**Hand-over note: CNC toolroom vertical mill**

I visited a toolmaking group that still makes one-offs and short runs on worn manual mills. They want a CNC vertical mill with an automatic tool changer that one toolmaker can set and run. Other toolrooms ask for the same, so plan on 400 a year.

**Work**
- Travels of at least 650 mm sideways, 250 mm fore and aft and 350 mm up and down. At least 450 mm from spindle nose to table.
- 400 kg on the table, anywhere in its travel.
- Rapids of 4.5 m/min.
- Spindle: 3,500 rpm, and 5 kW for ten minutes at a time.
- At least eight tools in the changer, with cutters up to 60 mm across and 250 mm long below the gauge line.
- For single cuts they want to feel the table's two movements by hand, with the position still displayed.
- A rotary table will be added later.

**Must fit**
- Their CAT40 holders with 45-degree pull studs.
- Fixtures for 16 mm T-slots at 101.6 mm pitch.
- Mains of 208 to 240 V, three-phase, 10 kW at most.
- Shop air at 6 bar. If it fails during a cut, the tool must stay held.
- Their free-standing coolant unit.

**Site**
- A bay 2.5 m wide and 2.2 m deep, with the axes anywhere in their travel and the electrical doors shut.
- Under 2,000 kg, for their lifting gear.
- Flood coolant and steel chips all day. Neither may reach the drives, and one person must be able to clear the chips.

**Safety**
- Opening the guard stops the feeds. No single fault may defeat that or the emergency stop.

**Price**
- They will pay about $49,000, so our works cost has to stay near $26,000.

**Design reasoning**

**What has to move**

The heaviest case is 400 kg on the table at the end of the sideways travel. I choose travels of 762 x 305 x 406 mm, which leave room for clamps and cutter run-out.

The first question is what goes up and down. On a knee mill the vertical drive lifts the work, the table with its guard (about 223 kg) and the saddle (about 85 kg). That is 708 kg or 6.9 kN, before the knee itself. A moving head with its spindle should come to about 230 kg, or 2.3 kN, whatever is on the table. So the head moves on a fixed column, and table and saddle only slide.

All three axes get the same 1 kW servo of 3.18 N m on a 32 x 5 ball screw. Thrust is 2π x 0.9 x 3.18 / 0.005 = 3.6 kN, so the head takes about 63% of it. A 10 mm lead would halve the rated thrust to 1.8 kN, which is less than the head's weight. With 5 mm, 1,020 rpm gives 5.1 m/min. The Z servo has a brake, because a ball screw runs back under load.

For hand work, the X and Y screws carry a 150 mm handwheel on their far ends. The servo stays coupled, so its encoder keeps counting.

**A table that hangs over its saddle**

At full travel the table's middle stands 381 mm from the saddle's, but the guide blocks are only 160 mm out. Work, table and guard weigh 6.1 kN. The near pair of blocks carries 6.1 x (381 + 160) / 320 = 10.3 kN, or 5.2 kN each, and the far pair is pulled upward. Size 30 profile rails hold both ways and are rated at 38.7 kN a block. Scraped box ways would need keeper strips and many hours of fitting, which the cost aim doesn't allow.

The load also travels beyond the base, which is 225 mm from its middle to its side. Four outriggers therefore put the levelling screws 430 mm out.

Base and column are one casting in GJL-300 iron, 450 mm wide above its outriggers, with its top 2,110 mm above the floor, 20 mm walls and inner diaphragms. A bolted column would add two machined faces and a squareness to set on every machine. In one piece, the seats of the Y and Z rails are cut in one set-up. At 400 a year the pattern and cores pay. Saddle, table and head are iron castings too. One rail in each axis lies against a 4 mm datum edge.

**Spindle and tool release**

The drawbar needs the space above the spindle, so the motor stands 239 mm behind it and drives through a toothed belt. With 32 and 48 teeth, a 6,000 rpm motor gives 4,000 rpm, and its 20 N m becomes 30 N m. A 2:1 ratio would stop at 3,000 rpm. The motor gives 5.6 kW for 15 minutes. A 7.5 kW one would draw nearly 9 kW with its losses, and leave little of the 10 kW supply for feeds, controls and coolant pump.

Springs hold the tool, so lost air leaves it clamped. Ninety-six disc springs in 48 nested pairs should pull with 8.5 kN and reach 10.7 kN when pressed. One 150 mm piston at 6 bar gives 10.6 kN, which isn't enough. A single piston with twice the force needs a 212 mm bore. With the same wall it would be 245 mm across, and the head cover is 222 mm inside. I put two 150 mm pistons in tandem. Less the area of the rod between them, they give 10.6 + 10.2 = 20.8 kN.

**Ten tools beside the head**

A twin-arm changer is quicker, but it needs an extra arm with its own drives. Here a ten-pocket carousel slides 210 mm under the head, and the head itself rises off the old tool and sinks onto the next. The pockets lie on a 190 mm radius, 117 mm apart, so 63.5 mm flanges pass easily. A 105 mm crank moves the carriage. It stops at its dead centres, where a push on the carousel can't turn it. A Geneva wheel indexes 36 degrees a turn and locks in between. The ten tool grips are moulded in glass-filled nylon: 4,000 a year justify a mould.

**Guard, chips and coolant**

A full enclosure would have to surround the 2.2 m that the table sweeps with its motor and handwheel, and would shut the X handwheel away. I let the guard ride on the table instead. The spindle's axis comes within 178 - 152.5 = 25.5 mm of its back wall, so over the middle 960 mm that wall ends 6 mm below the table's top. The left end stops at 1,100 mm above the floor, because a stored 250 mm tool reaches down to 1,150 mm.

Coolant leaves the table by two troughs, then runs down sloping pans and a chute inside the base to the front. There it falls through three lift-out baskets into a gutter with two drains. Bellows cover the Y screw, and the Y rails behind the saddle; in front of it, sheet guards reach out over the rails. A three-leaf telescopic cover protects the Z ways.

The covers are mostly 2 mm steel, laser-cut, bent and powder coated. At 400 a year that needs no press tools, and flat blanks suit the large panels.

**Control**

The cabinet hangs behind the column and the pendant from an arm at the right front. Five amplifiers share one 320 V bus; one of them waits for the rotary table. Stop button and guard switch each open two channels. Either channel drops the bus contactor, and the processor compares them.

Rails, screws, bearings, motors, belt, disc springs, bellows and the cabinet's power units are bought.

**Order of assembly**

The base is levelled, then rails, saddle, table and head go on with their screws. Each motor mount is set true to its rails before its dowel holes are reamed through both pieces. The spindle is built aside as a cartridge and enters from below. Motor, belt and release cylinder follow, then covers and guard, the changer, pendant and cabinet. Cables are laid before the last covers close.

**Check against the brief**

- Travels: met, 762, 305 and 406 mm; a pressure-sensitive edge on the guard's back may shorten the 305 mm, but not below 250 mm. Nose to table: met, 508 mm.
- 400 kg on the table: met for a load centred on it. The table is rated for 454 kg, and at 400 kg the weight puts about 5.2 kN on each near block.
- Rapids: met, 5.1 m/min.
- Spindle: met, 4,000 rpm, and 5.6 kW at the motor for 15 minutes.
- Tools: number met, ten. Length met: a 250 mm tool clears the guard's left end by 50 mm. Diameter met: a 60 mm cutter turns 190 + 30 = 220 mm from the carousel's axis. At the rear end of Y the guard's front stands 247.5 mm from it, and its left post is folded back by only 18 mm, which leaves 9.5 mm. A 30 mm fold, as on the right post, would reach 2.5 mm into the cutter's path.
- Hand feed with display: met on X and Y. Rotary table: met, amplifier and sockets are there.
- CAT40 and T-slots: drawn to standard; the taper is to be gauged.
- Supply: power not shown. The bus can take 28 A x 320 V = 9.0 kW, and the power board's fuses let controls and coolant pump draw up to 8 A x 230 V = 1.8 kW more, so together they could exceed the 10 kW. The full draw is to be measured, and the control must cap it. The power units are rated for 230 V, so running at 208 V is to be tested.
- Tool held without air: met in principle; the clamping force is to be tested, as is the release at 6 bar.
- Coolant unit: hose connections, drains and a pump socket are there; the fit to their unit is to be tested.
- Bay: met, 2,205 mm wide over the full X travel, and 1,965 mm deep with the pendant swung forward.
- Mass: met, 1,815 kg.
- Coolant and chips kept off the drives: to be tested. Chip clearing by one person: to be tested. Three baskets lift out by hand, but each holds only 376 x 44 x 12 mm, or 0.2 litres, so chips may have to be swept from the tray and pans as well. A day's milling fills all three many times over: they must be made deeper, with the gutter set lower.
- Single-fault safety: missed. There are two channels from the switches on, but both end at one bus contactor, so the amplifiers' own enable has to back it up. A second contactor must go in series, so that each channel drops its own, and the control must read both back before a restart. The head, too, hangs on one brake once a stop cuts the power. If that fails, 230 kg sink, so the Z screw needs a second brake.
- Works cost: not costed; the parts and hours must be priced against the $26,000 before release. The bought rails, the guard on the table, the changer without a swapping arm and the bent sheet covers serve it.

Some weak spots remain, and even those that can hurt no one stay open until the toolmakers have been asked. The guard door folds fully down only in the front 108 mm of Y; further back it meets the handwheel or the bellows. At the rear end of Y the guard stays 27 mm from the Z cover, which is room for fingers but not for a hand. The guard's back needs a pressure-sensitive edge, wired into both stop channels. It must give by more than the measured stopping distance, and may take some of the 305 - 250 = 55 mm of spare Y travel; as a stop cuts the servos' power and lets Y coast, whether such an edge fits in 27 + 55 = 82 mm is to be tested. Work taller than about 148 mm must keep clear of the carousel and its path when it holds the longest tools. Seven two-pole plugs on the power board are alike, and only their labels tell them apart. Each needs its own keying, as a swap could put 230 V on the 115 V circuits; that may change the board's layout.

**Pinched hands, a welded contactor, a failed brake and swapped plugs**

Four safety needs are still missed: the edge on the guard's back, the second contactor, the second Z brake and the keyed plugs. The model that follows doesn't have them, and all four hold up its release, as they protect people. To be worked out are the edge's give, from the measured stopping distance; the second contactor's place, coil supply, relay and read-back; the second brake's torque and place; and a keying for each of the seven plugs, with the board's layout.

design.py (build123d, millimetres) builds the pieces and their assembly, and ends with product, the parts list, where each made piece names the folder of its shop programs. Its other words: bodies: what moves as one, the first standing still; joins: how the copies of a body hold; joints: a tree, each at 0 in the pose drawn; stops: copies that meet at the end of a range; loops: pins that close a linkage; couples: gears, screws, belts and cables; followers: pushed along until they touch; springs: their two ends; order: each copy with the way it comes from, and how far; show: about six seconds of the product at work; along: threaded on before the wire is fixed; pushed: stays until it is moved on; slings: cloth or cord fast to two bodies; carries: the load of its use; yearly: how many are made in a year; spec: the ratings, loads, sizes and flows of such a product; drives: what moves each axis; tools: tool points with their payload; unit: two parts of one bought reducer or screw; harnesses: wires and cables with their ends, holds and runs, cut to length; tolerances: datums, sizes and fits that matter, by piece. Part 1 of 14:

FILE: design.py
"""Open-frame CNC toolroom mill: 40 taper, 762 x 305 x 406 travel, ten-pocket tool changer.

The spindle axis is x = y = 0. A pair (low, high) is a span along one axis."""

import math
from functools import cache

from build123d import *


# ---------------------------------------------------------------- sizes
SHEET = 2  # guards, pans, covers and cabinet
SEAM = SHEET + 0.5  # a flange stops this far short of its neighbour's outer face
DRAFT, POCKET_DRAFT, ROOT_R = 1 / 50, 1 / 30, 3  # sand castings: draft outside and in pockets, and the fillet round a pad
STOCK, PAD = 5, 4  # what is machined off a casting, and how far its finished pads stand proud
DOWEL, DOWEL_L, PRESSED = 8, 36, 0.02  # a pressed pin's hole is reamed this much under
NUT_SCREW_AT, KEY_HOLE = 0.6, 6  # how far up a lock nut its radial screws lie, and the hole that lets a key reach each in turn
M5_OVER, NIP = 0.014, 0.03  # a bearing's seat on a shaft, and how far a cap, faced to suit, presses on outer rings

# Travels, and where the axes stand
X_TRAVEL, Y_TRAVEL, Z_TRAVEL = 762, 305, 406
X_AT, Y_AT = -160, 80 - Y_TRAVEL / 2  # the table's middle
TABLE_TOP, NOSE_Z = 1002, 1394
NOSE_LOWEST = 102  # nose to table
X_RANGE = (-X_TRAVEL / 2 - X_AT, X_TRAVEL / 2 - X_AT)
Y_RANGE = (-Y_TRAVEL / 2 - Y_AT, Y_TRAVEL / 2 - Y_AT)
Z_RANGE = (TABLE_TOP + NOSE_LOWEST - NOSE_Z, TABLE_TOP + NOSE_LOWEST + Z_TRAVEL - NOSE_Z)

# Base and column, one casting
BASE_HALF, BASE_Y, BASE_Z = 225, (-395, 820), (65, 675)
BASE_WALL, BASE_RIB, GIRDER = 20, 16, 40
FOOT_HALF, FOOT_DEPTH, FOOT_TIP_Z, FOOT_ROOT_Z = 480, 170, 140, 280
FOOT_Y, LEVEL_X, LEVEL_Y = (BASE_Y[0] + PAD, BASE_Y[1] - PAD - FOOT_DEPTH), 430, (-280, 735)
FRONT_PAD_HALF, FRONT_PAD_LOW, SIDE_PAD = 195, 268, BASE_HALF + PAD
WINDOW_HALF, WINDOW_Z, CHUTE_SLOPE, BRIDGE = 150, (400, 592), 0.14, 60
COLUMN_FRONT, COLUMN_TOP, RECESS_HALF = 490, 2110, 95
DIAPHRAGM_Z, CORE_WINDOW_Z, CORE_WINDOW = (900, 1300, 1700), (720, 1135, 1500, 1860), 115
CROSS_WALL, COLUMN_ROOF, LIFTING_BAR, LIFTING_AT = 38, 38, 60, (670, 2015)

# Guides: profile rail 30
RAIL_W, RAIL_H, RAIL_WAIST, RAIL_PITCH, RAIL_SINK = 28, 26, 20.5, 80, 12
BLOCK_W, BLOCK_L, BLOCK_STEEL, BLOCK_GAP = 60, 97.4, 70, 6
SQUARE_H, SQUARE_HOLES, FLANGED_H, FLANGED_W, FLANGED_T, FLANGED_HOLES = 45, (40, 40), 42, 90, 16, (52, 72)
X_RAIL, Y_RAIL, Z_RAIL = 1210, 640, 880  # lengths
X_RAIL_Y, Y_RAIL_X, Z_RAIL_X = 88, 200, 150  # half spans
X_BLOCK_X, Y_BLOCK_Y, Z_BLOCK_Z = 160, 90, (1575, 1875)
Y_SEAT, Z_SEAT, Z_RAIL_MID, DATUM = 680, 485, 1640, 4  # rail seats, and the height of the edge that each first rail lies against

# Saddle and table
SADDLE_HALF, SADDLE_TOP_HALF, SADDLE_DEPTH = 240, 208, 300  # the X bumpers are squeezed to half their length before motor mount or bearing plate reach the saddle's top
SADDLE_Z = (Y_SEAT + SQUARE_H, 865)
TABLE_L, TABLE_W, TABLE_BOTTOM = 1213, 267, SADDLE_Z[1] + FLANGED_H
SLOT_PITCH, SLOT_THROAT, SLOT_HEAD, SLOT_HEAD_H, SLOT_DEPTH = 101.6, 16, 28, 11, 30  # T-slot 16
TABLE_POCKETS, TABLE_POCKET_PITCH, TABLE_SLAB = 6, 190, 48

# Feed drives: ball screw 32 x 5; along each, 0 is the shoulder at the thrust bearings
SCREW_D, LEAD, JOURNAL, DRIVE_END = 32, 5, 25, 20
JOURNAL_L, DRIVE_END_L, FREE_END_L, WHEEL_END_L = 65, 30, 20, 32
NUT_D, NUT_BODY, NUT_FLANGE, NUT_FLANGE_T, NUT_FLATS, NUT_PCD = 50, 40, 80, 12, 62, 65  # ball nut 32
NUT_NEAREST, OVERTRAVEL, BUMPER_L = 63.5, 4, 25
MOUNT_D, MOUNT_L, MOUNT_FLANGE, MOUNT_EAR, MOUNT_HOLES = 76, 148, 20, 62, (-66, -22, 22, 66)
THRUST = (25, 52, 15)  # bearing 7205; the 6205 at the far end has the same sizes
COUPLING_LID_T, COUPLING_LID_Z, COUPLING_LID_SWEEP, COUPLING_LID_EDGE = 1, (-146, -60), 70, 5.5
SERVO_SQUARE, SERVO_PCD, SERVO_SPIGOT, SERVO_SHAFT, SERVO_L, BRAKE_L = 100, 115, 95, 19, 141, 40
COUPLING_D, COUPLING_HUB, COUPLING_GAP = 55, 30, 18  # jaw hub 24
X_SCREW_Z, Y_SCREW_Z, Z_SCREW_Y, Y_MOUNT_Y = 875, 710, 482, 484
END_PLATE_T, YOKE_REACH = 20, 34
RECESS_Y = Z_SCREW_Y + MOUNT_D / 2 + 2
WHEEL_D, WHEEL_RIM, WHEEL_RIM_Z = 150, 20, 37
KEY_W, KEYWAY = 6, DRIVE_END / 2 + 2.8  # keyed hub 20

# Chip pans and way covers
PAN_HALF, PAN_Y, PAN_Z, PAN_SLOPE, PAN_RIM = 646, (-410, 426), 330, 0.2, 42
TRAY_Y, TRAY_Z, TRAY_LIP = (-575, BASE_Y[0]), (322, 375), 16
PAN_POST_D, PAN_POST_AT, THUMB_D, THUMB_L, THUMB_TURNS = 18, (383, -394), 8, 10, (55, 0)
GUTTER_HALF, GUTTER_Y, GUTTER_Z, GUTTER_BORE, GUTTER_DRAIN_X = 640, (-462, -402), (TRAY_Z[0] - 20, TRAY_Z[0]), 36, 320
SUMP_Z, SUMP_HALF, GUTTER_FALL, DAM_H = TRAY_Z[0] - 60, 40, 16, 6  # the gutter falls to a sump at each drain, which returns 40 l/min
TRAY_SLOT_Y, TRAY_SLOT_L, TRAY_SLOT_PITCH, TRAY_SLOTS, TRAY_FLANGE = (-458, -413), 380, 420, 3, 48
BASKET_T, BASKET_DEPTH, BASKET_TAB, BASKET_SLOT, BASKET_PITCH, BASKET_SLOTS = 1.5, 12, 14, (3, 26), 8, 45  # lift-out chip baskets
TRAY_HOLE, TRAY_HOLE_Y, TRAY_PITCH, TRAY_HOLES, GROMMET_LIP = 56, -508, 124, 10, 3
SPLASH_Y, SPLASH_TOP = 420, 1535
SPLASH_LIP, SPLASH_TAB_Y = 20, (466, 536)  # the top fold widens into a brace
WING = [(122, 372), (262, SPLASH_Y), (262, 540), (BASE_HALF + SHEET, 540), (BASE_HALF + SHEET, 575)]
WING_Z = (Y_SEAT, 2385)
CURTAIN_Y, CURTAIN_HALF, CURTAIN_Z, CURTAIN_BACK = 358, 282, (1125, 1443), 414  # the Z way cover telescopes: each of its three leaves laps over the one below
LEAF_PITCH, LEAF_PLAY, LEAF_HOOK, LEAF_CATCH, LEAF_REST, CATCH_CAP, CURTAIN_PAD_Y = 5, 0.3, 11, 20, 950, 2, 366
LEAF_Y, LEAF_HALF, LEAF_Z = CURTAIN_Y + LEAF_PITCH, 273, (812, 1190)
LEAF_LIFT = CURTAIN_Z[0] + Z_RANGE[1] + 2 * LEAF_CATCH - LEAF_Z[1]
APRON_Y, APRON_HALF, APRON_TOP, APRON_BACK, APRON_STEP = LEAF_Y + LEAF_PITCH, 270, 1125, 400, 8
WIPER_HALF, WIPER_WALL, WIPER_GRIP, WIPER_PRESS, LEAF_GLIDE_Z = 266, 1.2, 8, 0.5, (1065, 1110)
RAIL_GUARD_W, RAIL_GUARD_L, RAIL_GUARD_Z, RAIL_PLATE_T, STRAP_Y = 58, 322, (687, 717), 8, (-102, -204)
CONDUIT_D, CONDUIT_HEAD, CONDUIT_COLUMN = 56, (4, 200), (110, 490)
CONDUIT_STAND_Z, CONDUIT_NOTCH_X, CONDUIT_NOTCH_Y, GLAND_HOLE = 2232, (0, 160), 550, 63.5
CAP_HOLE, CAP_HOLES, LUG_T = 70, [(x, COLUMN_TOP + 55) for x in (CONDUIT_COLUMN[0], -175)], 1

# Table guard, about the table's middle
GUARD_HALF, GUARD_Y, GUARD_Z, GUARD_LOW, GUARD_LIP = 640, (-400, 178), (840, 1260), 1100, 20
TOP_LIP = 15  # of door and posts; at the rear end of Y it stays 42 before the circle of the stored tools, and the guard's back 27 before the Z way cover
BACK_TOP, BACK_DIP_HALF, BACK_SHOULDER = TABLE_TOP - 6, 480, 540  # wherever the spindle can stand, the guard's back ends below the table's top
REAR_TROUGH_Z, END_FLOOR_Z, END_SEAL_GAP = 890, 964, 2
GUARD_SIDE_Y, GUARD_WING_TOP, TROUGH_Y = -16, 1218, 166
POST_RETURN, LEFT_RETURN, PANEL_LIP, PANEL_LAP, WING_FLANGE = 30, 18, 12, 32, 22  # the folds that stiffen the posts and the loose panels; stored cutters turn past the left post
DOOR_HALF, DOOR_Z, DOOR_GAP = 485, (989, 1258), 3
HINGE_D, HINGE_L, HINGE_Z = 20, 36, 997
LATCH_X, LATCH_Z, LATCH_W, LATCH_H, LATCH_THROW = 439, 1191, 68, 100, 12
BUFFER_X, BUFFER_Z, DRAIN_X, DRAIN_BORE = 473, 876, 250, 16  # the troughs drain onto the pans, or onto saddle and base between them
CONDUIT_AT, GUARD_LEAD = (-730, GUARD_Y[1] - 24, 790), (GUARD_Y[0] + 25, 960)

# Head
HEAD_HALF, HEAD_FRONT, HEAD_Z, HEAD_WALL = 105, -100, (1522, 1760), 16
SLIDE_HALF, SLIDE_Y, SLIDE_TOP = 190, (405, Z_SEAT - SQUARE_H), 1930
COVER_HALF, COVER_Y, COVER_Z, COVER_R = 113, (-112, 368), (1535, 2349), 18
SKIRT_HALF, SKIRT_Y, SKIRT_Z = 127, (-127, 356), (1506, COVER_Z[0])
RELEASE_BUTTON = (60, 1698)
LID_VENT_Y = 70
G_QUARTER, G_PITCH = 13.16, 1.337  # pipe thread G1/4
COOLANT_BORE, COOLANT_Y, COOLANT_H, NOZZLE_X, HOSE_X = 8, 200, 30, 32, SKIRT_HALF + 14

# Spindle; heights from the nose face, which is the gauge line
GAUGE_D, TAPER = 44.45, 7 / 24  # CAT40 spindle
HOLDER_END, HOLDER_FRONT, HOLDER_GROOVE = 68.25, -19.1, -11.1  # CAT40 holder
STUD_NECK, STUD_KNOB, STUD_SHOULDER, STUD_END = 10, 15, HOLDER_END + 25.15, HOLDER_END + 32.15  # CAT40 pull stud, 45 degrees
LUG_W, LUG_H, LUG_FROM, LUG_ROOT = 15.9, 7.5, 25.5, 1
NOSE_D, SHAFT_D, SHAFT_L, SHAFT_THREAD, ENCODER_SEAT, PULLEY_SEAT, SHRINK = 72, 60, 430, (334, 352), 57, 55, 0.04
SHOULDER_R, JS4_OVER = 0.8, 0.002  # the corner under the nose bearings, and the js4 seat of the precision bearings
SPINDLE_BEARING, SPACER_D, LOWER_PAIR, UPPER_PAIR = (60, 95, 18), 70, 48, 314  # bearing 7012; where the backs of each pair meet
CAP_D, CAP_Z, FLANGE_D, FLANGE_T, FLANGE_PCD, SLEEVE_D, SLEEVE_BORE, SLEEVE_TOP = 124, (6, 18), 160, 16, 142, 124, 86, 350  # the pulley passes the sleeve's seat in the head
CAP_PCD, TOP_CAP_T, LABYRINTH_GAP, SPINDLE_NUT, SMALL_NUT = 110, 10, 0.3, (80, 16), (32, 10)
GRIP_BORE, GRIP_TOP, BALL_D, BALL_R, BALL_Z, BALLS, POCKET_TIP = 26.3, 117, 8, 9.1, 90.5, 5, 4.3
BALL_ROOM_D, BALL_ROOM_Z, KNOCK_OUT = 32, (76, 88), 0.6  # where the balls escape, and how far the cup's floor pushes the holder out
DRAWBAR_D, DRAWBAR_TOP, STACK_Z, STACK_BORE, RELEASE_GAP, RELEASE_STROKE = 20, 462, (176, 416), 41, 1, 8
CUP_Z = (BALL_Z - 7, STUD_END + RELEASE_STROKE - RELEASE_GAP - KNOCK_OUT)  # mouth and floor of the drawbar's cup
DISC_PAIRS, PAIR_FREE, DRAWBAR_NUT_FLATS, NUT_FLATS_FROM = 48, 5.4, 32, 15
DRAWBAR_THREAD, DRAWBAR_TIP_D, DRAWBAR_FLATS = (STACK_Z[1] - 6, DRAWBAR_TOP - 10), 18, 14  # 17 mm of thread stand above the free stack
PISTON_D, CYLINDER_D, CYLINDER_Z, POST_X, POST_Y, POST_FLATS = 150, 183, (472, 558), 85, 55, 22
CYLINDER_BACK = 83  # a flat that clears the motor's terminal box
BARREL_Z, BARREL_FLOOR, ROD_GROOVE, SHIM_T = (CYLINDER_Z[1], 602), 15, (33.2, (8.4, 11.1)), 2  # the second stage, its groove for an O-ring 30 x 2, and the shims that set the knock-out
PISTON_GROOVE, LID_GROOVE = PISTON_D - 7, (152, 157.4, 1.5)  # for O-rings 143 x 4 and 153 x 2
SPRING_Z, SPRING_D, SPRING_WIRE, SPRING_COILS, SPRING_FREE = (482, 518), 60, 5, 2, 60  # return spring: 460 N at rest, twice the pistons' weight and their seals' drag
COLLAR_D, COLLAR_T, RELEASE_SENSOR_TURN, SENSOR_FLAT, BLAST_BORE, BLAST_JET = 87, 6, 40, 82, 8, 1.5
BELT_PITCH, BELT_TEETH, BELT_W, BELT_Z, SPINDLE_TEETH, MOTOR_TEETH = 8, 100, 30, 409, 48, 32
BELT_BACK, BELT_LAND, BELT_TOOTH = 1.55, 0.69, [(0.96, 3.17), (1.77, 2.61), (2.37, 1.56), (2.9, 0)]  # round tooth 8M
PULLEY_GROOVE = [(3.7, -0.3, 0), (2.95, 0.45, 1), (2.3, 3.4, 2.6)]  # half width, depth, radius
MOTOR_Y, MOTOR_PLATE_Z, MOTOR_REGISTER = 239.13, (1830, 1846), 110  # the 800 belt sets the distance

# Tool changer
CAROUSEL_X, POCKETS, POCKET_R = -400, 10, 190
SHUTTLE = -CAROUSEL_X - POCKET_R
SHROUD_R, SHROUD_Z, SHROUD_T, MOUTH_HALF, SHUTTER_ANGLE = 242, (1363, 1507), 3, 67, 17
HOUSING_X, HOUSING_Y, HOUSING_Z = (-612, -358), (-80, 70), (1511, 1758)
CARRIAGE_FLOOR, CARRIAGE_BACK = 1526, 50
TRACK_X, TRACK_Y, TRACK_Z = (-625, -160), (85, 103), (1561, 1708)
VEE_X, VEE_ROOT, VEE_W, VEE_THROW = (-585, -390), 16, 16, 1
CHANGER_ARM_Z, CRANK_AT, CRANK_Z = (1575, 1695), (-341, 205), (1539, 1553)
GEAR_HOUSING_H, GEAR_PLATE_T, GEAR_SCREW_Y, SMALL_BEARING = 67, 8, 37, (20, 42, 12)  # bearing 6004
MOTOR_KEY_W, MOTOR_KEY_Z = 4, (9, 29)  # from a gear motor's face
GENEVA_A, GENEVA_Z, GENEVA_PIN, GENEVA_LOCK = 115, (1467, 1479), 10, 26
GENEVA_CRANK, GENEVA_R = GENEVA_A * math.sin(math.pi / POCKETS), GENEVA_A * math.cos(math.pi / POCKETS)
DISC_Z, DISC_R, FORK_W, GRIP_T, GRIP_RING_T, HUB_BEARING = (1371, 1381), 215, 46, 4, 6, (30, 62, 16)  # bearing 6206
HUB_D, HUB_SPIGOT, HUB_PCD, HUB_DOWEL, HUB_DOWEL_L = 102, 72, 87, 6, 20  # a spigot centres, and a dowel clocks, both disc and Geneva wheel
STORED_Z = DISC_Z[1] - HOLDER_FRONT  # the gauge line of a stored tool
Z_CHANGE = round(STORED_Z + KNOCK_OUT - NOSE_Z, 1)  # the knock-out lays the holder's flange on the disc
CAM_PIN, CAM_PIN_D, CAM_PIN_L, CAM_OFFSET = (-180, 130), 10, 90, 80  # the fixed pin that opens the shutter
CAM_TRACK_W, CAM_TRACK_T, GLIDE_T, GLIDE_D, GLIDE_AT = 30, 10, 0.8, 16, (215, 85)  # the pin's track on the shutter, and the pad that the shutter rides on

# Pendant; u runs along its face from the swivel
ARM_TUBE, ARM_WALL, ARM_X, ARM_Y, ARM_Z = 90, 4, 476, (-517, 800), 1917
BRACKET_Y, BRACKET_Z, BRACKET_T, BRACKET_BLANK_AT = (600, 800), (1440, 1957), 6, (365, 1865)
BRACKET_FOOT_Y, BRACKET_RIB_Z = (BRACKET_Y[0], 745), (1446, 1820)
ARM_PORT, ARM_PORT_D, TUBE_PORT_D = (730, ARM_Z), 40, 44  # where the pendant's cables leave the arm; the holes in bracket and tube
SWIVEL_Y, PENDANT_TURN, SWIVEL_RANGE, SWIVEL_D = -475, -15, (-45, 60), 74
SWIVEL_STOP_R, SWIVEL_STOP_D, SWIVEL_STOP_L, SWIVEL_STOP_IN = 29.5, 8, 24, 18
PENDANT_U, PENDANT_V, PENDANT_Z, FACE_U, PENDANT_CAP = (-60, 424), (-60, 50), (1346, 1839), (-42, 406), 10
FACE_SCREW_IN, FACE_LUG_W = 8, 14
SCREEN_AT, SCREEN, BEZEL = (231, 1693), (206, 154), (224, 172)
BUTTON_U, BUTTON_PITCH, BUTTON_Z, METER_Z, STOP_Z, JOG_Z = 16, 55, (1406, 1768), 1702, 1601, 1500
KEYPAD_U, KEYPAD_Z, KEY, BEACON_U = (86, 380), (1373, 1562), (16, 12), 380

# Cabinet; each unit has (x span, z span, depth from the plate)
CABINET_HALF, CABINET_Y, CABINET_Z, CABINET_LIP, CABINET_POST = 420, (835, 1055), (947, 2062), 12, 18
HANGER_X, HANGER_Z, PLATE_Y = 345, (979, 2030), (845, 848)
CABINET_HINGE_Z, CABINET_DOOR_T, CAM_LOCK_AT, KEEPER_Y, KEEPER_T = (1140, 1861), 20, (-366, 1670), (1006, 1038), 3
GASKET_T, GASKET_GAP, PUNCH_ROOM = 6, 4, 80
VENT_Y, VENT_Z, VENTS, VENT_PITCH = (890, 1000), (1020, 1900), 8, 14  # air enters by the lower slots and leaves by the upper
AMPLIFIER_X, AMPLIFIER_PITCH, AMPLIFIERS, AMPLIFIER_Z = 120, 54, 5, (1473, 1648)
BUS_SUPPLY, TRANSFORMER = ((-338, -175), (1352, 1576), 137), ((-113, -44), (1473, 1592), 87)
LOGIC_SUPPLY, SMALL_TRANSFORMER = ((-254, -192), (1858, 1978), 102), ((-338, -273), (1912, 1969), 52)
BREAKER = ((-394, -288), (1681, 1843), 162)
TAP_FUSES = ((-364, -296), (1732, 1792), 60)  # under the breaker's bracket
SHROUD_PLATE, SHROUD_BOX, HANDLE_SLOT, HANDLE_PORT, PADLOCK_D = (52, 140), (34, 84), (17, 52), (26, 60), 7  # round the main breaker's handle
ENTRY_X, ENTRY_Y, ENTRY_T = (-30, 36), (870, 945), 12  # the cable slots in roof and floor
ENTRY_BORES = {  # x, y and what each grommet grips
    "Roof entry": {"Head": (21, 888, 19), "Z motor and changer": (-4, 894, 18), "Pendant": (20, 925, 14), "Earth": (-22, 879, 5)},
    "Floor entry": {"Y motor": (-12, 886, 13), "Table": (12, 892, 15), "Z home": (24, 925, 5)},
}
PROCESSOR, FAN_TRAY = ((83, 355), (1705, 1972), 112), ((42, 375), (1376, 1421), 162)
IO_BOARD, POWER_BOARD = ((53, 318), (1001, 1361), 10), ((-280, -45), (1657, 1791), 10)
BOARD_T, BOARD_R, BOARD_SPAN, COVER_SPAN = 1.6, 3, 130, 300
POLE_W, POLE_L, POLE_H, POLE_PINS, POLE_PIN, POLE_HOLE, POLE_AT = 17, 46, 36, 32, 2, 2.3, (-66, -9)  # the small breakers; the first pole's middle
EARTH_BAR = ((-278, -100), (2003, 2017), 10)
DUCTS = {"Main duct": ((-28, 32), (996, 1981), 80), "Lower duct": ((358, 394), (1000, 1361), 60), "Upper duct": ((362, 398), (1659, 1936), 60), "Top duct": ((49, 362), (1978, 2003), 60)}
RESISTOR_X, RESISTOR_Y, RESISTOR_H = (170, 362), (860, 990), 200

# ---------------------------------------------------------------- features
UP, DOWN, LEFT, RIGHT, FRONT, BACK = (0, 0, 1), (0, 0, -1), (-1, 0, 0), (1, 0, 0), (0, -1, 0), (0, 1, 0)
CUT, HERE, SIDES = Mode.SUBTRACT, Location(), (-1, 1)
AXES = {"X": RIGHT, "Y": BACK, "Z": UP}
ON, UNDER = (Align.CENTER, Align.CENTER, Align.MIN), (Align.CENTER, Align.CENTER, Align.MAX)


def about(half, middle=0):
    return middle - half, middle + half


def mid(span):
    return (span[0] + span[1]) / 2


def size(span):
    return span[1] - span[0]


def inset(span, by):
    return span[0] + by, span[1] - by


def polar(r, degrees):
    return r * math.cos(math.radians(degrees)), r * math.sin(math.radians(degrees))


def circle_of(d, count, z, start=0):
    return [(*polar(d / 2, start + 360 * k / count), z) for k in range(count)]


def both_sides(half):
    """A whole outline from its right half."""
    return [*half, *((-u, *rest) for u, *rest in reversed(half) if u)]


def facing(point, way, x_way=None):
    """A place whose z points that way."""
    return Location(Plane(point, x_dir=x_way, z_dir=way))


def way_of(place, local=UP):
    return tuple(round(v, 6) for v in (place * Pos(local)).position - place.position)


def point_of(place, local=(0, 0, 0)):
    return tuple(round(v, 3) for v in (place * Pos(local)).position)


def outline(axis, at, points):
    """Points of a plane across that axis: (y, z) for X, (x, z) for Y, (x, y) for Z."""
    return [{"X": (at, u, v), "Y": (u, at, v), "Z": (u, v, at)}[axis] for u, v, *_ in points]


def corners(us, vs, r=0):
    return [(us[0], vs[0], r), (us[1], vs[0], r), (us[1], vs[1], r), (us[0], vs[1], r)]


def box(xs, ys, zs, r=0):
    """A box between three spans, with all its edges rounded by r."""
    solid = Solid.make_box(*(abs(size(s)) for s in (xs, ys, zs)), Plane((min(xs), min(ys), min(zs))))
    return solid.fillet(r, solid.edges()) if r else solid


def block(xs, ys, zs, mode=Mode.ADD, r=0):
    add(box(xs, ys, zs, r), mode=mode)


def sketched(axis, at, points):
    """An outline across an axis; a point's third number rounds that corner."""
    spots = outline(axis, at, points)
    face = Face(Wire.make_polygon(spots))
    for spot, (_, _, *r) in zip(spots, points):
        if r and r[0]:
            face = face.fillet_2d(r[0], [face.vertices().sort_by_distance(spot)[0]])
    return face


def rims_rounded(solid, axis, levels, r):
    ends = [face for face in solid.faces().filter_by(Axis((0, 0, 0), AXES[axis])) if any(abs(face.center().dot(Vector(AXES[axis])) - level) < 0.01 for level in levels)]
    return solid.fillet(r, [edge for face in ends for edge in face.edges()]) if r else solid


def prism(axis, span, points, mode=Mode.ADD, r=0):
    """An outline extruded along an axis, with the rims of both ends rounded by r."""
    add(rims_rounded(Solid.extrude(sketched(axis, span[0], points), Vector(AXES[axis]) * size(span)), axis, span, r), mode=mode)


def tapered(axis, start, end, points, draft):
    reach = Vector(AXES[axis]) * (end - start)
    lump = Solid.extrude(sketched(axis, start, points), reach)
    walls = [face for face in lump.faces() if abs(face.normal_at().dot(reach.normalized())) < 0.5]
    return lump.draft(walls, Plane(Vector(AXES[axis]) * start, z_dir=reach), math.degrees(math.atan(draft)))


def drafted(axis, start, end, points, mode=Mode.ADD, r=0):
    """A cast boss or pocket: an outline extruded from start to end, leaning in by the draft, with its far rim rounded by r."""
    add(rims_rounded(tapered(axis, start, end, points, POCKET_DRAFT if mode == CUT else DRAFT), axis, [end], r), mode=mode)


def cast_pad(axis, start, end, points):
    """A drafted pad on a casting's wall, which lies at start, with a fillet round its root."""
    root = sketched(axis, start, points)
    wall = Solid.extrude(Face(root.outer_wire().offset_2d(ROOT_R + 0.3)), Vector(AXES[axis]) * math.copysign(1, start - end))
    lump = tapered(axis, start, end, points, DRAFT).fuse(wall).clean()
    add(lump.fillet(ROOT_R, [edge for edge in lump.edges() if root.distance_to(edge @ 0.5) < 0.01]))


def parted_pad(half, points):
    """A cast pad across the parting at x = 0, with draft toward both sides."""
    return tapered("X", 0, half, points, DRAFT).fuse(tapered("X", 0, -half, points, DRAFT))


def inside_corners(part):
    """The edges at which two faces meet in a hollow angle."""
    normals = {}
    for face in part.faces():
        for edge in face.edges():
            normals.setdefault(edge, []).append(face.normal_at(edge @ 0.5))
    return [edge for edge, (a, *b) in normals.items() if b and a.dot(b[0]) < 0.8 and part.solid().is_inside(edge @ 0.5 + (a - b[0]) * 0.05)]


def stock_on(way, *where):
    """The room that a cutter sweeps over a face, which is given by the way it looks, one number and two spans."""
    return [at if isinstance(at, tuple) else (at, at + 3 * STOCK * out) for at, out in zip(where, way)]


def milled(faces):
    add([box(*stock_on(*face)) for face in faces], mode=CUT)


def rounds(axis, span, d, centres=((0, 0),), mode=Mode.ADD):
    """Bosses or bores along an axis."""
    with Locations(*[facing(p, AXES[axis]) for p in outline(axis, min(span), centres)]):
        Cylinder(d / 2, abs(size(span)), align=ON, mode=mode)


def slot(zs, start, end, width, mode=CUT):
    """A round-ended slot or bar between two centres, drawn along z."""
    a, b = Vector(*start, zs[0]), Vector(*end, zs[0])
    with BuildSketch(Plane((a + b) / 2, x_dir=b - a, z_dir=UP)) as shape:
        SlotCenterToCenter((b - a).length, width)
    extrude(shape.sketch, amount=size(zs), mode=mode)


def revolved(profile):
    """A profile of (diameter, z) revolved about z; a point's third number chamfers that corner."""
    spots, section = [Vector(d / 2, 0, z) for d, z, *_ in profile], []
    for before, spot, after, (_, _, *chamfer) in zip(spots[-1:] + spots, spots, spots[1:] + spots, profile):
        section += [spot + (other - spot).normalized() * chamfer[0] for other in (before, after)] if chamfer and chamfer[0] else [spot]
    return Solid.revolve(Face(Wire.make_polygon(section)), 360, Axis.Z)


def turned(profile, mode=Mode.ADD, at=HERE):
    add(at * revolved(profile), mode=mode)


def hexagon(flats, zs, mode=Mode.ADD):
    prism("Z", zs, [polar(flats / math.sqrt(3), 60 * k) for k in range(6)], mode)


def ring(bore, outside, length, chamfer=0):
    with BuildPart() as part:
        turned(corners((bore, outside), (0, length), chamfer))
    return part.part


def mirrored(shape):
    with BuildPart() as part:
        add(shape)
        mirror(about=Plane.YZ, mode=Mode.REPLACE)
    return part.part


def panel(x, y, z):
    """A rectangle from one number and two spans."""
    axis, at, us, vs = next(c for c in (("X", x, y, z), ("Y", y, x, z), ("Z", z, x, y)) if not isinstance(c[1], tuple))
    return outline(axis, at, corners(us, vs))


def strip(axis, span, path):
    """The faces of one folded section that runs along an axis."""
    return [outline(axis, span[0], (a, b)) + outline(axis, span[1], (b, a)) for a, b in zip(path, path[1:])]


def rolled(r, zs, start, sweep, t=SHEET):
    """A rolled strip with the outside radius r."""
    with BuildPart() as band:
        with BuildSketch(Plane.XZ.rotated((0, 0, start))):
            with Locations((r - t / 2, mid(zs))):
                Rectangle(t, size(zs))
        revolve(axis=Axis.Z, revolution_arc=sweep)
    return band.part


def rims(points):
    """Each edge of a flat outline, with the way into its face."""
    edges = list(zip(points, points[1:] + points[:1]))
    normal = sum((a.cross(b) for a, b in edges), Vector())
    return [(a, b, normal.cross(b - a).normalized()) for a, b in edges]


def bend_line(faces, child):
    """The first earlier face that shares an edge with this one, the shared stretch, and the ways into both faces."""
    for parent in range(child):
        for a, b, u in rims(faces[parent]):
            along = (b - a).normalized()
            for c, d, v in rims(faces[child]):
                low, high = sorted(((c - a).dot(along), (d - a).dot(along)))
                low, high = max(low, 0), min(high, (b - a).length)
                if high - low > 1 and all((p - a).cross(along).length < 1e-4 for p in (c, d)):
                    return parent, a + along * low, a + along * high, u, v
    raise ValueError(f"face {child} hangs on no other")


def folded(metal, *outlines, t=SHEET, r=None):
    """Bent sheet from its faces, drawn to sharp corners. The sheet lies toward `metal` of the first face; bends get the inside radius r, and reliefs."""
    faces = [[Vector(p) for p in points] for points in outlines]
    flats = [Face(Wire.make_polygon(points)) for points in faces]
    normal = flats[0].normal_at()
    sides, bends, solids = [normal * math.copysign(1, normal.dot(Vector(metal)))], [], []
    for child in range(1, len(faces)):
        parent, a, b, u, v = bend_line(faces, child)
        inside, along = sides[parent].dot(v) > 0, (b - a).normalized()
        sides.append((u - v * u.dot(v)).normalized() * (1 if inside else -1))
        angle, radius = 180 - u.get_angle(v), (r or t) + t * inside
        back = radius * math.tan(math.radians(angle / 2))
        bends.append(dict(ends=(a, b), into={parent: u, child: v}, back=back, angle=angle, radius=radius))
        p, q = a - along * t, b + along * t
        for k, way in ((parent, u), (child, v)):
            flats[k] = flats[k].cut(Face(Wire.make_polygon([p, q, q + way * back, p + way * back]))).faces().sort_by(SortBy.AREA)[-1]
    for bend in bends:
        ends = list(bend["ends"])
        for other in bends:  # two bends that meet at a corner both stop short of it
            for k in other["into"].keys() & bend["into"].keys() if other is not bend else ():
                for n, end in enumerate(ends):
                    onward, short = (ends[1 - n] - end).normalized(), other["back"] - (end - other["ends"][0]).dot(other["into"][k])
                    if short > 0 and onward.dot(other["into"][k]) > 0.1:
                        ends[n] = end + onward * (short / onward.dot(other["into"][k]))
        (parent, u), (_, v) = bend["into"].items()
        p, q = (end + u * bend["back"] for end in ends)
        centre = p + (v - u * u.dot(v)).normalized() * bend["radius"]
        solids.append(Solid.revolve(Face(Wire.make_polygon([p, q, q + sides[parent] * t, p + sides[parent] * t])), bend["angle"], Axis(centre, v.cross(u))))
    add([Solid.extrude(flat, side * t) for flat, side in zip(flats, sides)] + solids)


# ---------------------------------------------------------------- parts list
PIECES, PLACES, BODIES = {}, {}, {"frame": []}
IRON, STEEL, SHEET_STEEL, C45, ALUMINIUM = "cast iron GJL-300", "mild steel S235", "steel DC01", "steel C45", "aluminium 6061-T6"
GREY, LIGHT, PUTTY, DARK, BLACK = "#94969a paint", "#c8cac6 paint", "#b0ae9c paint", "#4c4f52 paint", "#232328 paint"


def stands(name, body, *places):
    """Sets copies of a piece on a body, and gives their names."""
    before = len(PLACES.setdefault(name, []))
    PLACES[name] += places
    copies = [f"{name}-{before + k + 1}" for k in range(len(places))]
    BODIES.setdefault(body, []).extend(copies)
    return copies


def made(name, material, finish, body="frame", *places, **words):
    PIECES[name] = {"folder": name.lower().replace(" ", "_"), "material": material, "finish": finish, **words}
    stands(name, body, *places)


def bought(name, sold_as, material, finish, grams, body="frame", *places, **words):
    PIECES[name] = {"bought": sold_as, "material": material, "finish": finish, "grams": grams, **words}
    stands(name, body, *places)


def standard(name, sold_as, body="frame", *places):
    PIECES[name] = {"bought": sold_as}
    return stands(name, body, *places)


def every(*names):
    return [f"{name}-{k + 1}" for name in names for k in range(len(PLACES[name]))]


def placed(name, shape):
    return [place * shape for place in PLACES[name]]


def thread(d, pitch, zs, male=False, at=HERE):
    return {"male": male, "d": d, "pitch": pitch, "from": point_of(at, (0, 0, zs[0])), "to": point_of(at, (0, 0, zs[1]))}


def put(way, travel, *names):
    """A step of the assembly; a piece's name stands for all its copies."""
    copies = [copy for name in names for copy in (every(name) if name in PLACES else [name])]
    return {"put": copies, "from": list(way), "travel": travel} if way else {"put": copies}


def group(name, first, *steps):
    return {"group": name, "steps": [put(None, 0, *first), *steps]}


# ---------------------------------------------------------------- screws and other standard parts
# Screws and set screws on what turns or slides go in with medium thread locker
PITCH = {3: 0.5, 4: 0.7, 5: 0.8, 6: 1, 8: 1.25, 10: 1.5, 12: 1.75}
TAP_DRILL = {3: 2.5, 4: 3.3, 5: 4.2, 6: 5, 8: 6.8, 10: 8.5, 12: 10.2}
CLEARANCE = {3: 3.4, 4: 4.5, 5: 5.5, 6: 6.6, 8: 9, 10: 11, 12: 13.5}
COUNTERBORE = {4: 8, 5: 10, 6: 11, 8: 14, 10: 18, 12: 20}
CAP_HEAD = {3: (5.5, 2.5), 4: (7, 3), 5: (8.5, 4), 6: (10, 5), 8: (13, 6), 10: (16, 8), 12: (18, 10)}  # across, key
BUTTON_HEAD = {3: (5.7, 2), 4: (7.6, 2.5), 5: (9.5, 3), 6: (10.5, 4), 8: (14, 5)}
CAP, BUTTON = ("Cap screw", "ISO4762"), ("Button screw", "ISO7380")
PLUG_HOLE = 28
CLINCH, CLINCHED = {4: ("Small clinch nut", 5.4, 7.9), 5: ("Clinch nut", 6.4, 8.7)}, {}  # name, hole and outside; the nuts in each sheet


class Screws:
    """The like screws of one fastening. grip: what they clamp; out: the way their heads look; points: where the heads bear, in each of the places."""

    def __init__(self, kind, d, length, grip, body, out, points, *places):
        self.d, self.length, self.grip, self.body = d, length, grip, body
        self.local = [facing(point, out) for point in points]
        self.seats = [place * seat for place in places or [HERE] for seat in self.local]
        self.copies = standard(f"{kind[0]} M{d}x{length}", f"{kind[1]} M{d}x{length}", body, *self.seats)

    def seen_from(self, place):
        """The seats in the coordinates of a piece at that place; with no place, the pattern as it was given."""
        return self.local if place is None else [place.inverse() * seat for seat in self.seats]

    def drill(self, place=None, sunk=0):
        free = CLEARANCE[self.d]
        hole = revolved([(0, -self.grip), (free, -self.grip), (free, 0), *([(COUNTERBORE[self.d], 0), (COUNTERBORE[self.d], sunk)] if sunk else []), (0, sunk)])
        add([seat * hole for seat in self.seen_from(place)], mode=CUT)

    def tapped_holes(self, place=None):
        pitch = PITCH[self.d]
        core, floor, end = TAP_DRILL[self.d], -self.grip - math.ceil(self.length - self.grip + 5 * pitch), -self.length - 2 * pitch
        hole = revolved([(0, floor), (core, floor), (core, end), (self.d, end), (self.d, -self.grip), (0, -self.grip)])
        return [seat * hole for seat in self.seen_from(place)]

    def tap(self, place=None):
        tap(place, self)

    def nuts(self, *sheets, t=SHEET):
        """Gives each screw a clinch nut behind the sheet that it draws up; several sheets share the screws in turn."""
        for k, seat in enumerate(self.seats):
            clinch(sheets[k * len(sheets) // len(self.seats)], self.body, seat * Pos(0, 0, -self.grip), self.d, t)

    def threads(self, place=None):
        return [thread(self.d, PITCH[self.d], (-self.grip, -self.length - 2 * PITCH[self.d]), at=seat) for seat in self.seen_from(place)]

    def __iter__(self):
        """Its steps of the assembly, one for each way."""
        for way in dict.fromkeys(way_of(seat) for seat in self.seats):
            yield put(way, self.length + 2, *(copy for copy, seat in zip(self.copies, self.seats) if way_of(seat) == way))


def tap(place, *fastenings):
    add([hole for screws in fastenings for hole in screws.tapped_holes(place)], mode=CUT)


class Studs:
    """Flush studs M5 with locking nuts, in a sheet that something passes closely. The nuts bear at the points, and look toward `out`."""

    def __init__(self, grip, body, out, points, place=HERE):
        self.grip, self.out, self.local = grip, out, [facing(point, out) for point in points]
        self.studs = standard("Flush stud", "STUD M5x12", body, *(place * seat * Pos(0, 0, -grip - SHEET) for seat in self.local))
        self.nuts = standard("Stud nut", "ISO7040 M5", body, *(place * seat for seat in self.local))

    def drill(self):
        with Locations(*self.local):
            Cylinder(CLEARANCE[5] / 2, self.grip, align=UNDER, mode=CUT)

    def punch(self):
        pierce(5, *(seat * Pos(0, 0, -self.grip) for seat in self.local))


def make_flush_stud():
    with BuildPart() as stud:
        turned([(0, 0), (5, 0), (5, 12, 0.6), (0, 12)])
    return stud.part


def make_stud_nut():
    with BuildPart() as nut:
        hexagon(8, (0, 4.7))
        turned([(0, 4.7), (7.5, 4.7), (6.4, 6.2), (0, 6.2)])
        rounds("Z", (0, 6.2), 5, mode=CUT)
    return nut.part


def clinch(sheet, body, face, d=5, t=SHEET):
    nut = face * Pos(0, 0, -t) * FLIP
    CLINCHED.setdefault(sheet, {})[standard(CLINCH[d][0], f"CLINCH M{d}", body, nut)[0]] = nut


def pierce(d, *places, t=SHEET):
    """Holes through a sheet, from places on its face."""
    with Locations(*places):
        Cylinder(d / 2, t, align=UNDER, mode=CUT)


def clinch_holes(sheet, d=5, t=SHEET):
    pierce(CLINCH[d][1], *(PLACES[sheet][0].inverse() * nut for nut in CLINCHED[sheet].values()), t=t)


def with_nuts(sheet, *steps):
    """The group in which a sheet gets its clinch nuts."""
    ways = {copy: way_of(nut) for copy, nut in CLINCHED[sheet].items()}
    return group(sheet.lower(), [sheet], *(put(way, 6, *(copy for copy in ways if ways[copy] == way)) for way in dict.fromkeys(ways.values())), *steps)


def make_clinch_nut(d):
    _, hole, outside = CLINCH[d]
    with BuildPart() as nut:
        turned([(d, -0.9), (hole, -0.9), (hole, 0), (outside, 0), (outside, 2), (d, 2)])
    return nut.part


def make_cap_screw(d, length):
    head, key = CAP_HEAD[d]
    with BuildPart() as screw:
        turned([(0, -length), (d - 1, -length), (d, 0.5 - length), (d, 0), (head, 0), (head, 0.9 * d), (head - 0.2 * d, d), (0, d)])
        hexagon(key, (0.45 * d, d), CUT)
    return screw.part


def make_button_screw(d, length):
    (head, key), high = BUTTON_HEAD[d], 0.55 * d
    with BuildPart() as screw:
        turned([(0, -length), (d - 1, -length), (d, 0.5 - length), (d, 0), (head, 0), (head, 0.15 * high), (0.9 * head, 0.45 * high), (0.7 * head, 0.8 * high), (0.46 * head, high), (0, high)])
        hexagon(key, (0.35 * high, high), CUT)
    return screw.part


def set_screw(d, length):
    with BuildPart() as screw:
        turned([(0, -length), (0.7 * d, -length), (d, 0.15 * d - length), (d, 0), (0, 0)])
        hexagon(d / 2, (-2, 0), CUT)
    return screw.part


def pin(d, length):
    with BuildPart() as part:
        turned([(0, 0), (d - 1, 0), (d, 0.5), (d, length - 0.5), (d - 1, length), (0, length)])
    return part.part


def tight(d, low, high):
    """The profile of a bearing's seat on a shaft, m5."""
    return [(d, low), (d + M5_OVER, low), (d + M5_OVER, high), (d, high)]


def inner_ring(bore, outside, width):
    return angular_inner_ring(bore, outside, width, 9)


def outer_ring(bore, outside, width):
    """A deep-groove ring with a seal at each side."""
    mean, ball = (bore + outside) / 2, 0.29 * (outside - bore)
    lip, shoulder = mean - 0.6 * ball + 0.06, mean + 0.6 * ball
    with BuildPart() as part:
        turned([(lip, 0.5), (shoulder, 0.5), (shoulder, 0), (outside, 0, 0.6), (outside, width, 0.6), (shoulder, width), (shoulder, width - 0.5), (lip, width - 0.5),
                (lip, width - 1.7), (shoulder, width - 1.7), (shoulder, 1.7), (lip, 1.7)])
        with Locations((0, 0, width / 2)):
            Torus(mean / 2, 0.52 * ball, mode=CUT)
    return part.part


def angular_outer_ring(bore, outside, width, sealed=False):
    """Its back, with the high shoulder, lies on z = 0."""
    mean, ball = (bore + outside) / 2, 0.29 * (outside - bore)
    with BuildPart() as part:
        turned([(mean + 0.4 * ball, 0), (outside - 2, 0), (outside, 1), (outside, width - 1), (outside - 2, width), (mean + 0.94 * ball, width), (mean + 0.94 * ball, width / 2), (mean + 0.4 * ball, width / 2)])
        for zs in ((0.5, 1.7), (width - 1.7, width - 0.5)) if sealed else ():
            turned(corners((mean - 0.6 * ball + 0.06, mean + ball), zs))
        with Locations((0, 0, width / 2)):
            Torus(mean / 2, 0.52 * ball, mode=CUT)
    return part.part


def angular_inner_ring(bore, outside, width, balls):
    mean, ball = (bore + outside) / 2, 0.29 * (outside - bore)
    with BuildPart() as part:
        turned([(bore + 2, 0), (mean - 0.6 * ball, 0), (mean - 0.6 * ball, width), (bore + 2, width), (bore, width - 1), (bore, 1)])
        with Locations(*circle_of(mean, balls, width / 2, 5)):
            Sphere(ball / 2)
    return part.part


def lock_nut(d, outside, width):
    """Precision lock nut with three spanner slots and three radial screws; its ground face lies on z = 0."""
    face = d + 0.6 * (outside - d)
    with BuildPart() as nut:
        turned([(d, 0), (face, 0), (outside, 2), (outside, width), (d, width)])
        with PolarLocations(outside / 2, 3, 60):
            Box(4, 5, width, align=ON, mode=CUT)
        pierce(4, *(Rot(0, 0, 120 * k) * facing((outside / 2, 0, NUT_SCREW_AT * width), RIGHT) for k in range(3)))
    return nut.part


def buy_lock_nut(name, d, pitch, outside, width, grams, body="frame", *places):
    bought(name, f"precision lock nut M{d} x {pitch}, {outside} x {width}, radial screws", "alloy steel 42CrMo4", "blackened steel", grams, body, *places, threads=[thread(d, pitch, (0, width))])


FLIP = Rot(180, 0, 0)
for use, number, sizes, grams in (("End", 6205, THRUST, 130), ("Drive", 6004, SMALL_BEARING, 70), ("Hub", 6206, HUB_BEARING, 200)):
    for half in ("outer", "inner"):
        bought(f"{use} {half} ring", f"sealed deep-groove ball bearing {number}-2RS, {' x '.join(map(str, sizes))}", "bearing steel 100Cr6", "ground steel", grams / 2)

# ---------------------------------------------------------------- guides
SADDLE, TABLE, SPINDLE = Pos(0, Y_AT, 0), Pos(X_AT, Y_AT, 0), Pos(0, 0, NOSE_Z)
X_RAILS = [TABLE * facing((0, s * X_RAIL_Y, TABLE_BOTTOM), DOWN, RIGHT) for s in SIDES]  # the X rails travel with the table
Y_RAILS = [facing((s * Y_RAIL_X, 0, Y_SEAT), UP, BACK) for s in SIDES]
Z_RAILS = [facing((s * Z_RAIL_X, Z_SEAT, Z_RAIL_MID), FRONT, UP) for s in SIDES]
GREASE_PORT = facing(((BLOCK_L + BLOCK_STEEL) / 4, BLOCK_W / 2 - 1, 30), BACK)
END_PORT = facing((BLOCK_L / 2, 0, 34), RIGHT)  # of the X blocks, which are greased from the saddle's ends, under the table


def blocks_on(rails, spots):
    """Those of the second rail are turned round, so that every grease port looks outward."""
    return [rail * Pos(spot, 0, 0) * Rot(0, 0, turn) for rail, turn in zip(rails, (0, 180)) for spot in spots]


X_BLOCKS = [rail * Pos(spot, 0, 0) * Rot(0, 0, turn) for rail in X_RAILS for spot, turn in zip(about(X_BLOCK_X, -X_AT), (180, 0))]
Y_BLOCKS, Z_BLOCKS = blocks_on(Y_RAILS, about(Y_BLOCK_Y, Y_AT)), blocks_on(Z_RAILS, [z - Z_RAIL_MID for z in Z_BLOCK_Z])


def rail_screws(length, body, rails):
    count = length // RAIL_PITCH
    return Screws(CAP, 8, 30, RAIL_H - RAIL_SINK, body, UP, [((k - (count - 1) / 2) * RAIL_PITCH, 0, RAIL_H - RAIL_SINK) for k in range(count)], *rails)


def four(pitches, z):
    return [(a * pitches[0] / 2, b * pitches[1] / 2, z) for a in SIDES for b in SIDES]


X_RAIL_SCREWS, Y_RAIL_SCREWS, Z_RAIL_SCREWS = rail_screws(X_RAIL, "table", X_RAILS), rail_screws(Y_RAIL, "frame", Y_RAILS), rail_screws(Z_RAIL, "frame", Z_RAILS)
X_BLOCK_SCREWS = Screws(CAP, 8, 30, FLANGED_T, "saddle", DOWN, four(FLANGED_HOLES, FLANGED_H - FLANGED_T), *X_BLOCKS)

Y_BLOCK_SCREWS = Screws(CAP, 8, 60, 51, "saddle", UP, four(SQUARE_HOLES, SQUARE_H + 51), *Y_BLOCKS)
Z_BLOCK_SCREWS = Screws(CAP, 8, 35, 26, "head", UP, four(SQUARE_HOLES, SQUARE_H + 26), *Z_BLOCKS)


def rail_section(play):
    w, n, h = RAIL_W / 2 + play, RAIL_WAIST / 2 + play, RAIL_H
    return both_sides([(w, 0), (w, 0.45 * h), (n, 0.58 * h), (n, 0.68 * h), (w, 0.8 * h), (w, 0.95 * h + play), (w - 0.05 * h, h + play)])


def profile_rail(length, screws):
    with BuildPart() as rail:
        prism("X", about(length / 2), rail_section(0))
        screws.drill(sunk=RAIL_SINK)
    return rail.part


def guide_block(high, port):
    with BuildPart() as carriage:
        block(about(BLOCK_STEEL / 2), about(BLOCK_W / 2), (BLOCK_GAP, high))
        block(about(BLOCK_L / 2), about(BLOCK_W / 2 - 1), (BLOCK_GAP, high - 2))  # end caps with their wipers
        prism("X", about(BLOCK_L / 2), rail_section(0.15), CUT)
        turned([(0, 0), (6, 0), (6, -7), (0, -7)], CUT, port)
    return carriage.part


def make_x_rail():
    return profile_rail(X_RAIL, X_RAIL_SCREWS)


def make_y_rail():
    return profile_rail(Y_RAIL, Y_RAIL_SCREWS)


def make_z_rail():
    return profile_rail(Z_RAIL, Z_RAIL_SCREWS)


def make_x_guide_block():
    with BuildPart() as carriage:
        add(guide_block(FLANGED_H, END_PORT))
        block(about(BLOCK_STEEL / 2), about(FLANGED_W / 2), (FLANGED_H - FLANGED_T, FLANGED_H))
        X_BLOCK_SCREWS.drill(sunk=FLANGED_H)
    return carriage.part


def make_y_guide_block():
    with BuildPart() as carriage:
        add(guide_block(SQUARE_H, GREASE_PORT))
        Y_BLOCK_SCREWS.tap()
    return carriage.part


make_z_guide_block = make_y_guide_block


def make_grease_nipple():
    with BuildPart() as nipple:
        turned([(0, -5), (6, -5), (6, 3), (4.5, 5), (6.5, 7), (3, 10), (0, 10)])
        hexagon(7, (0, 3))
    return nipple.part


bought("Grease nipple", "cone grease nipple M6, 15 long", "steel", "zinc steel", 3, threads=[thread(6, 1, (0, -5), True)])
NIPPLE_STEPS = {}
for axis, kind, length, rail_on, rails, block_on, blocks, port, tapped in (
    ("X", "flanged", X_RAIL, "table", X_RAILS, "saddle", X_BLOCKS, END_PORT, []),
    ("Y", "standard", Y_RAIL, "frame", Y_RAILS, "saddle", Y_BLOCKS, GREASE_PORT, Y_BLOCK_SCREWS.threads()),
    ("Z", "standard", Z_RAIL, "frame", Z_RAILS, "head", Z_BLOCKS, GREASE_PORT, Z_BLOCK_SCREWS.threads()),
):
    sold_as = f"profile rail and carriage 30, {kind}, {length} long, 38.7 kN"
    bought(f"{axis} rail", sold_as, "bearing steel", "ground steel", round(4.47 * length), rail_on, *rails)
    bought(f"{axis} guide block", sold_as, "bearing steel", "ground steel", 1090 if kind == "flanged" else 880, block_on, *blocks, threads=[*tapped, thread(6, 1, (0, -7), at=port)])
    NIPPLE_STEPS[axis] = [put(way_of(place * port), 30, *stands("Grease nipple", block_on, place * port)) for place in blocks]

# ---------------------------------------------------------------- feed drives
MOTOR_FACE, KEY_L, SPACER_L = -MOUNT_L - MOUNT_FLANGE, 22, 18
SERVO, BRAKE_SERVO = "feed servo with encoder, 100 square, shaft 19, 1 kW, 3.18 N m", "feed servo with encoder and 24 V brake, 100 square, shaft 19, 1 kW, 3.18 N m"
COUPLING, THRUST_BEARING = "jaw coupling 24, 55 x 78, clamp hubs, bores 20 and 19, 60 N m", "sealed angular contact bearing 7205-B-2RS, 25 x 52 x 15, 40 deg, greased for life"
made("Motor mount", IRON, DARK)
made("Coupling lid", SHEET_STEEL, DARK)
made("Bearing cap", C45, "blackened steel")
made("Bearing spacer", C45, "steel")
made("Handwheel", "aluminium A356", "#b8323c paint")
bought("Thrust outer ring", THRUST_BEARING, "bearing steel 100Cr6", "ground steel", 58)
bought("Thrust inner ring", THRUST_BEARING, "bearing steel 100Cr6", "ground steel", 72)
bought("Screw hub", COUPLING, "steel", "steel", 520)
bought("Coupling spider", COUPLING, "polyurethane rubber", "red", 21)
bought("Motor hub", COUPLING, "steel", "steel", 531)
bought("Screw bumper", "clamp-on bumper collar for a 32 screw, 46 x 25", "polyurethane rubber", "black rubber", 40)
bought("Screw key", "parallel key 6 x 6 x 22", C45, "steel", 6)
bought("Screw circlip", "shaft circlip DIN 471 25 x 1.2", "spring steel", "blackened steel", 1.8, flexible=True)
bought("Handwheel washer", "shaft-end washer 8.4 x 28 x 4, hardened", "steel", "blackened steel", 18)
buy_lock_nut("Screw lock nut", JOURNAL, 1.5, 38, 12, 58)
bought("Grease fitting", "straight push-in grease fitting M6 for a 4 mm tube, 80 bar", "brass, nickel plated", "nickel", 5, threads=[thread(6, 1, (0, -4.5), True)])
NUT_PORT, DOWEL_SPOTS = facing((*polar(NUT_PCD / 2, 157.5), -NUT_FLANGE_T), DOWN), [(s * mid(MOUNT_HOLES[2:]), MOUNT_EAR) for s in SIDES]
COUPLING_LID, COUPLING_LID_SPOTS = (MOUNT_D / 2 + COUPLING_LID_T, COUPLING_LID_Z, -COUPLING_LID_SWEEP / 2, COUPLING_LID_SWEEP), [(0, z) for z in inset(COUPLING_LID_Z, COUPLING_LID_EDGE)]
for name, sold_as, grams in (("Servo", SERVO, 3340), ("Brake servo", BRAKE_SERVO, 4300)):
    bought(f"{name} housing", sold_as, "aluminium and steel", "black paint", grams)
    bought(f"{name} shaft", sold_as, C45, "steel", 260)
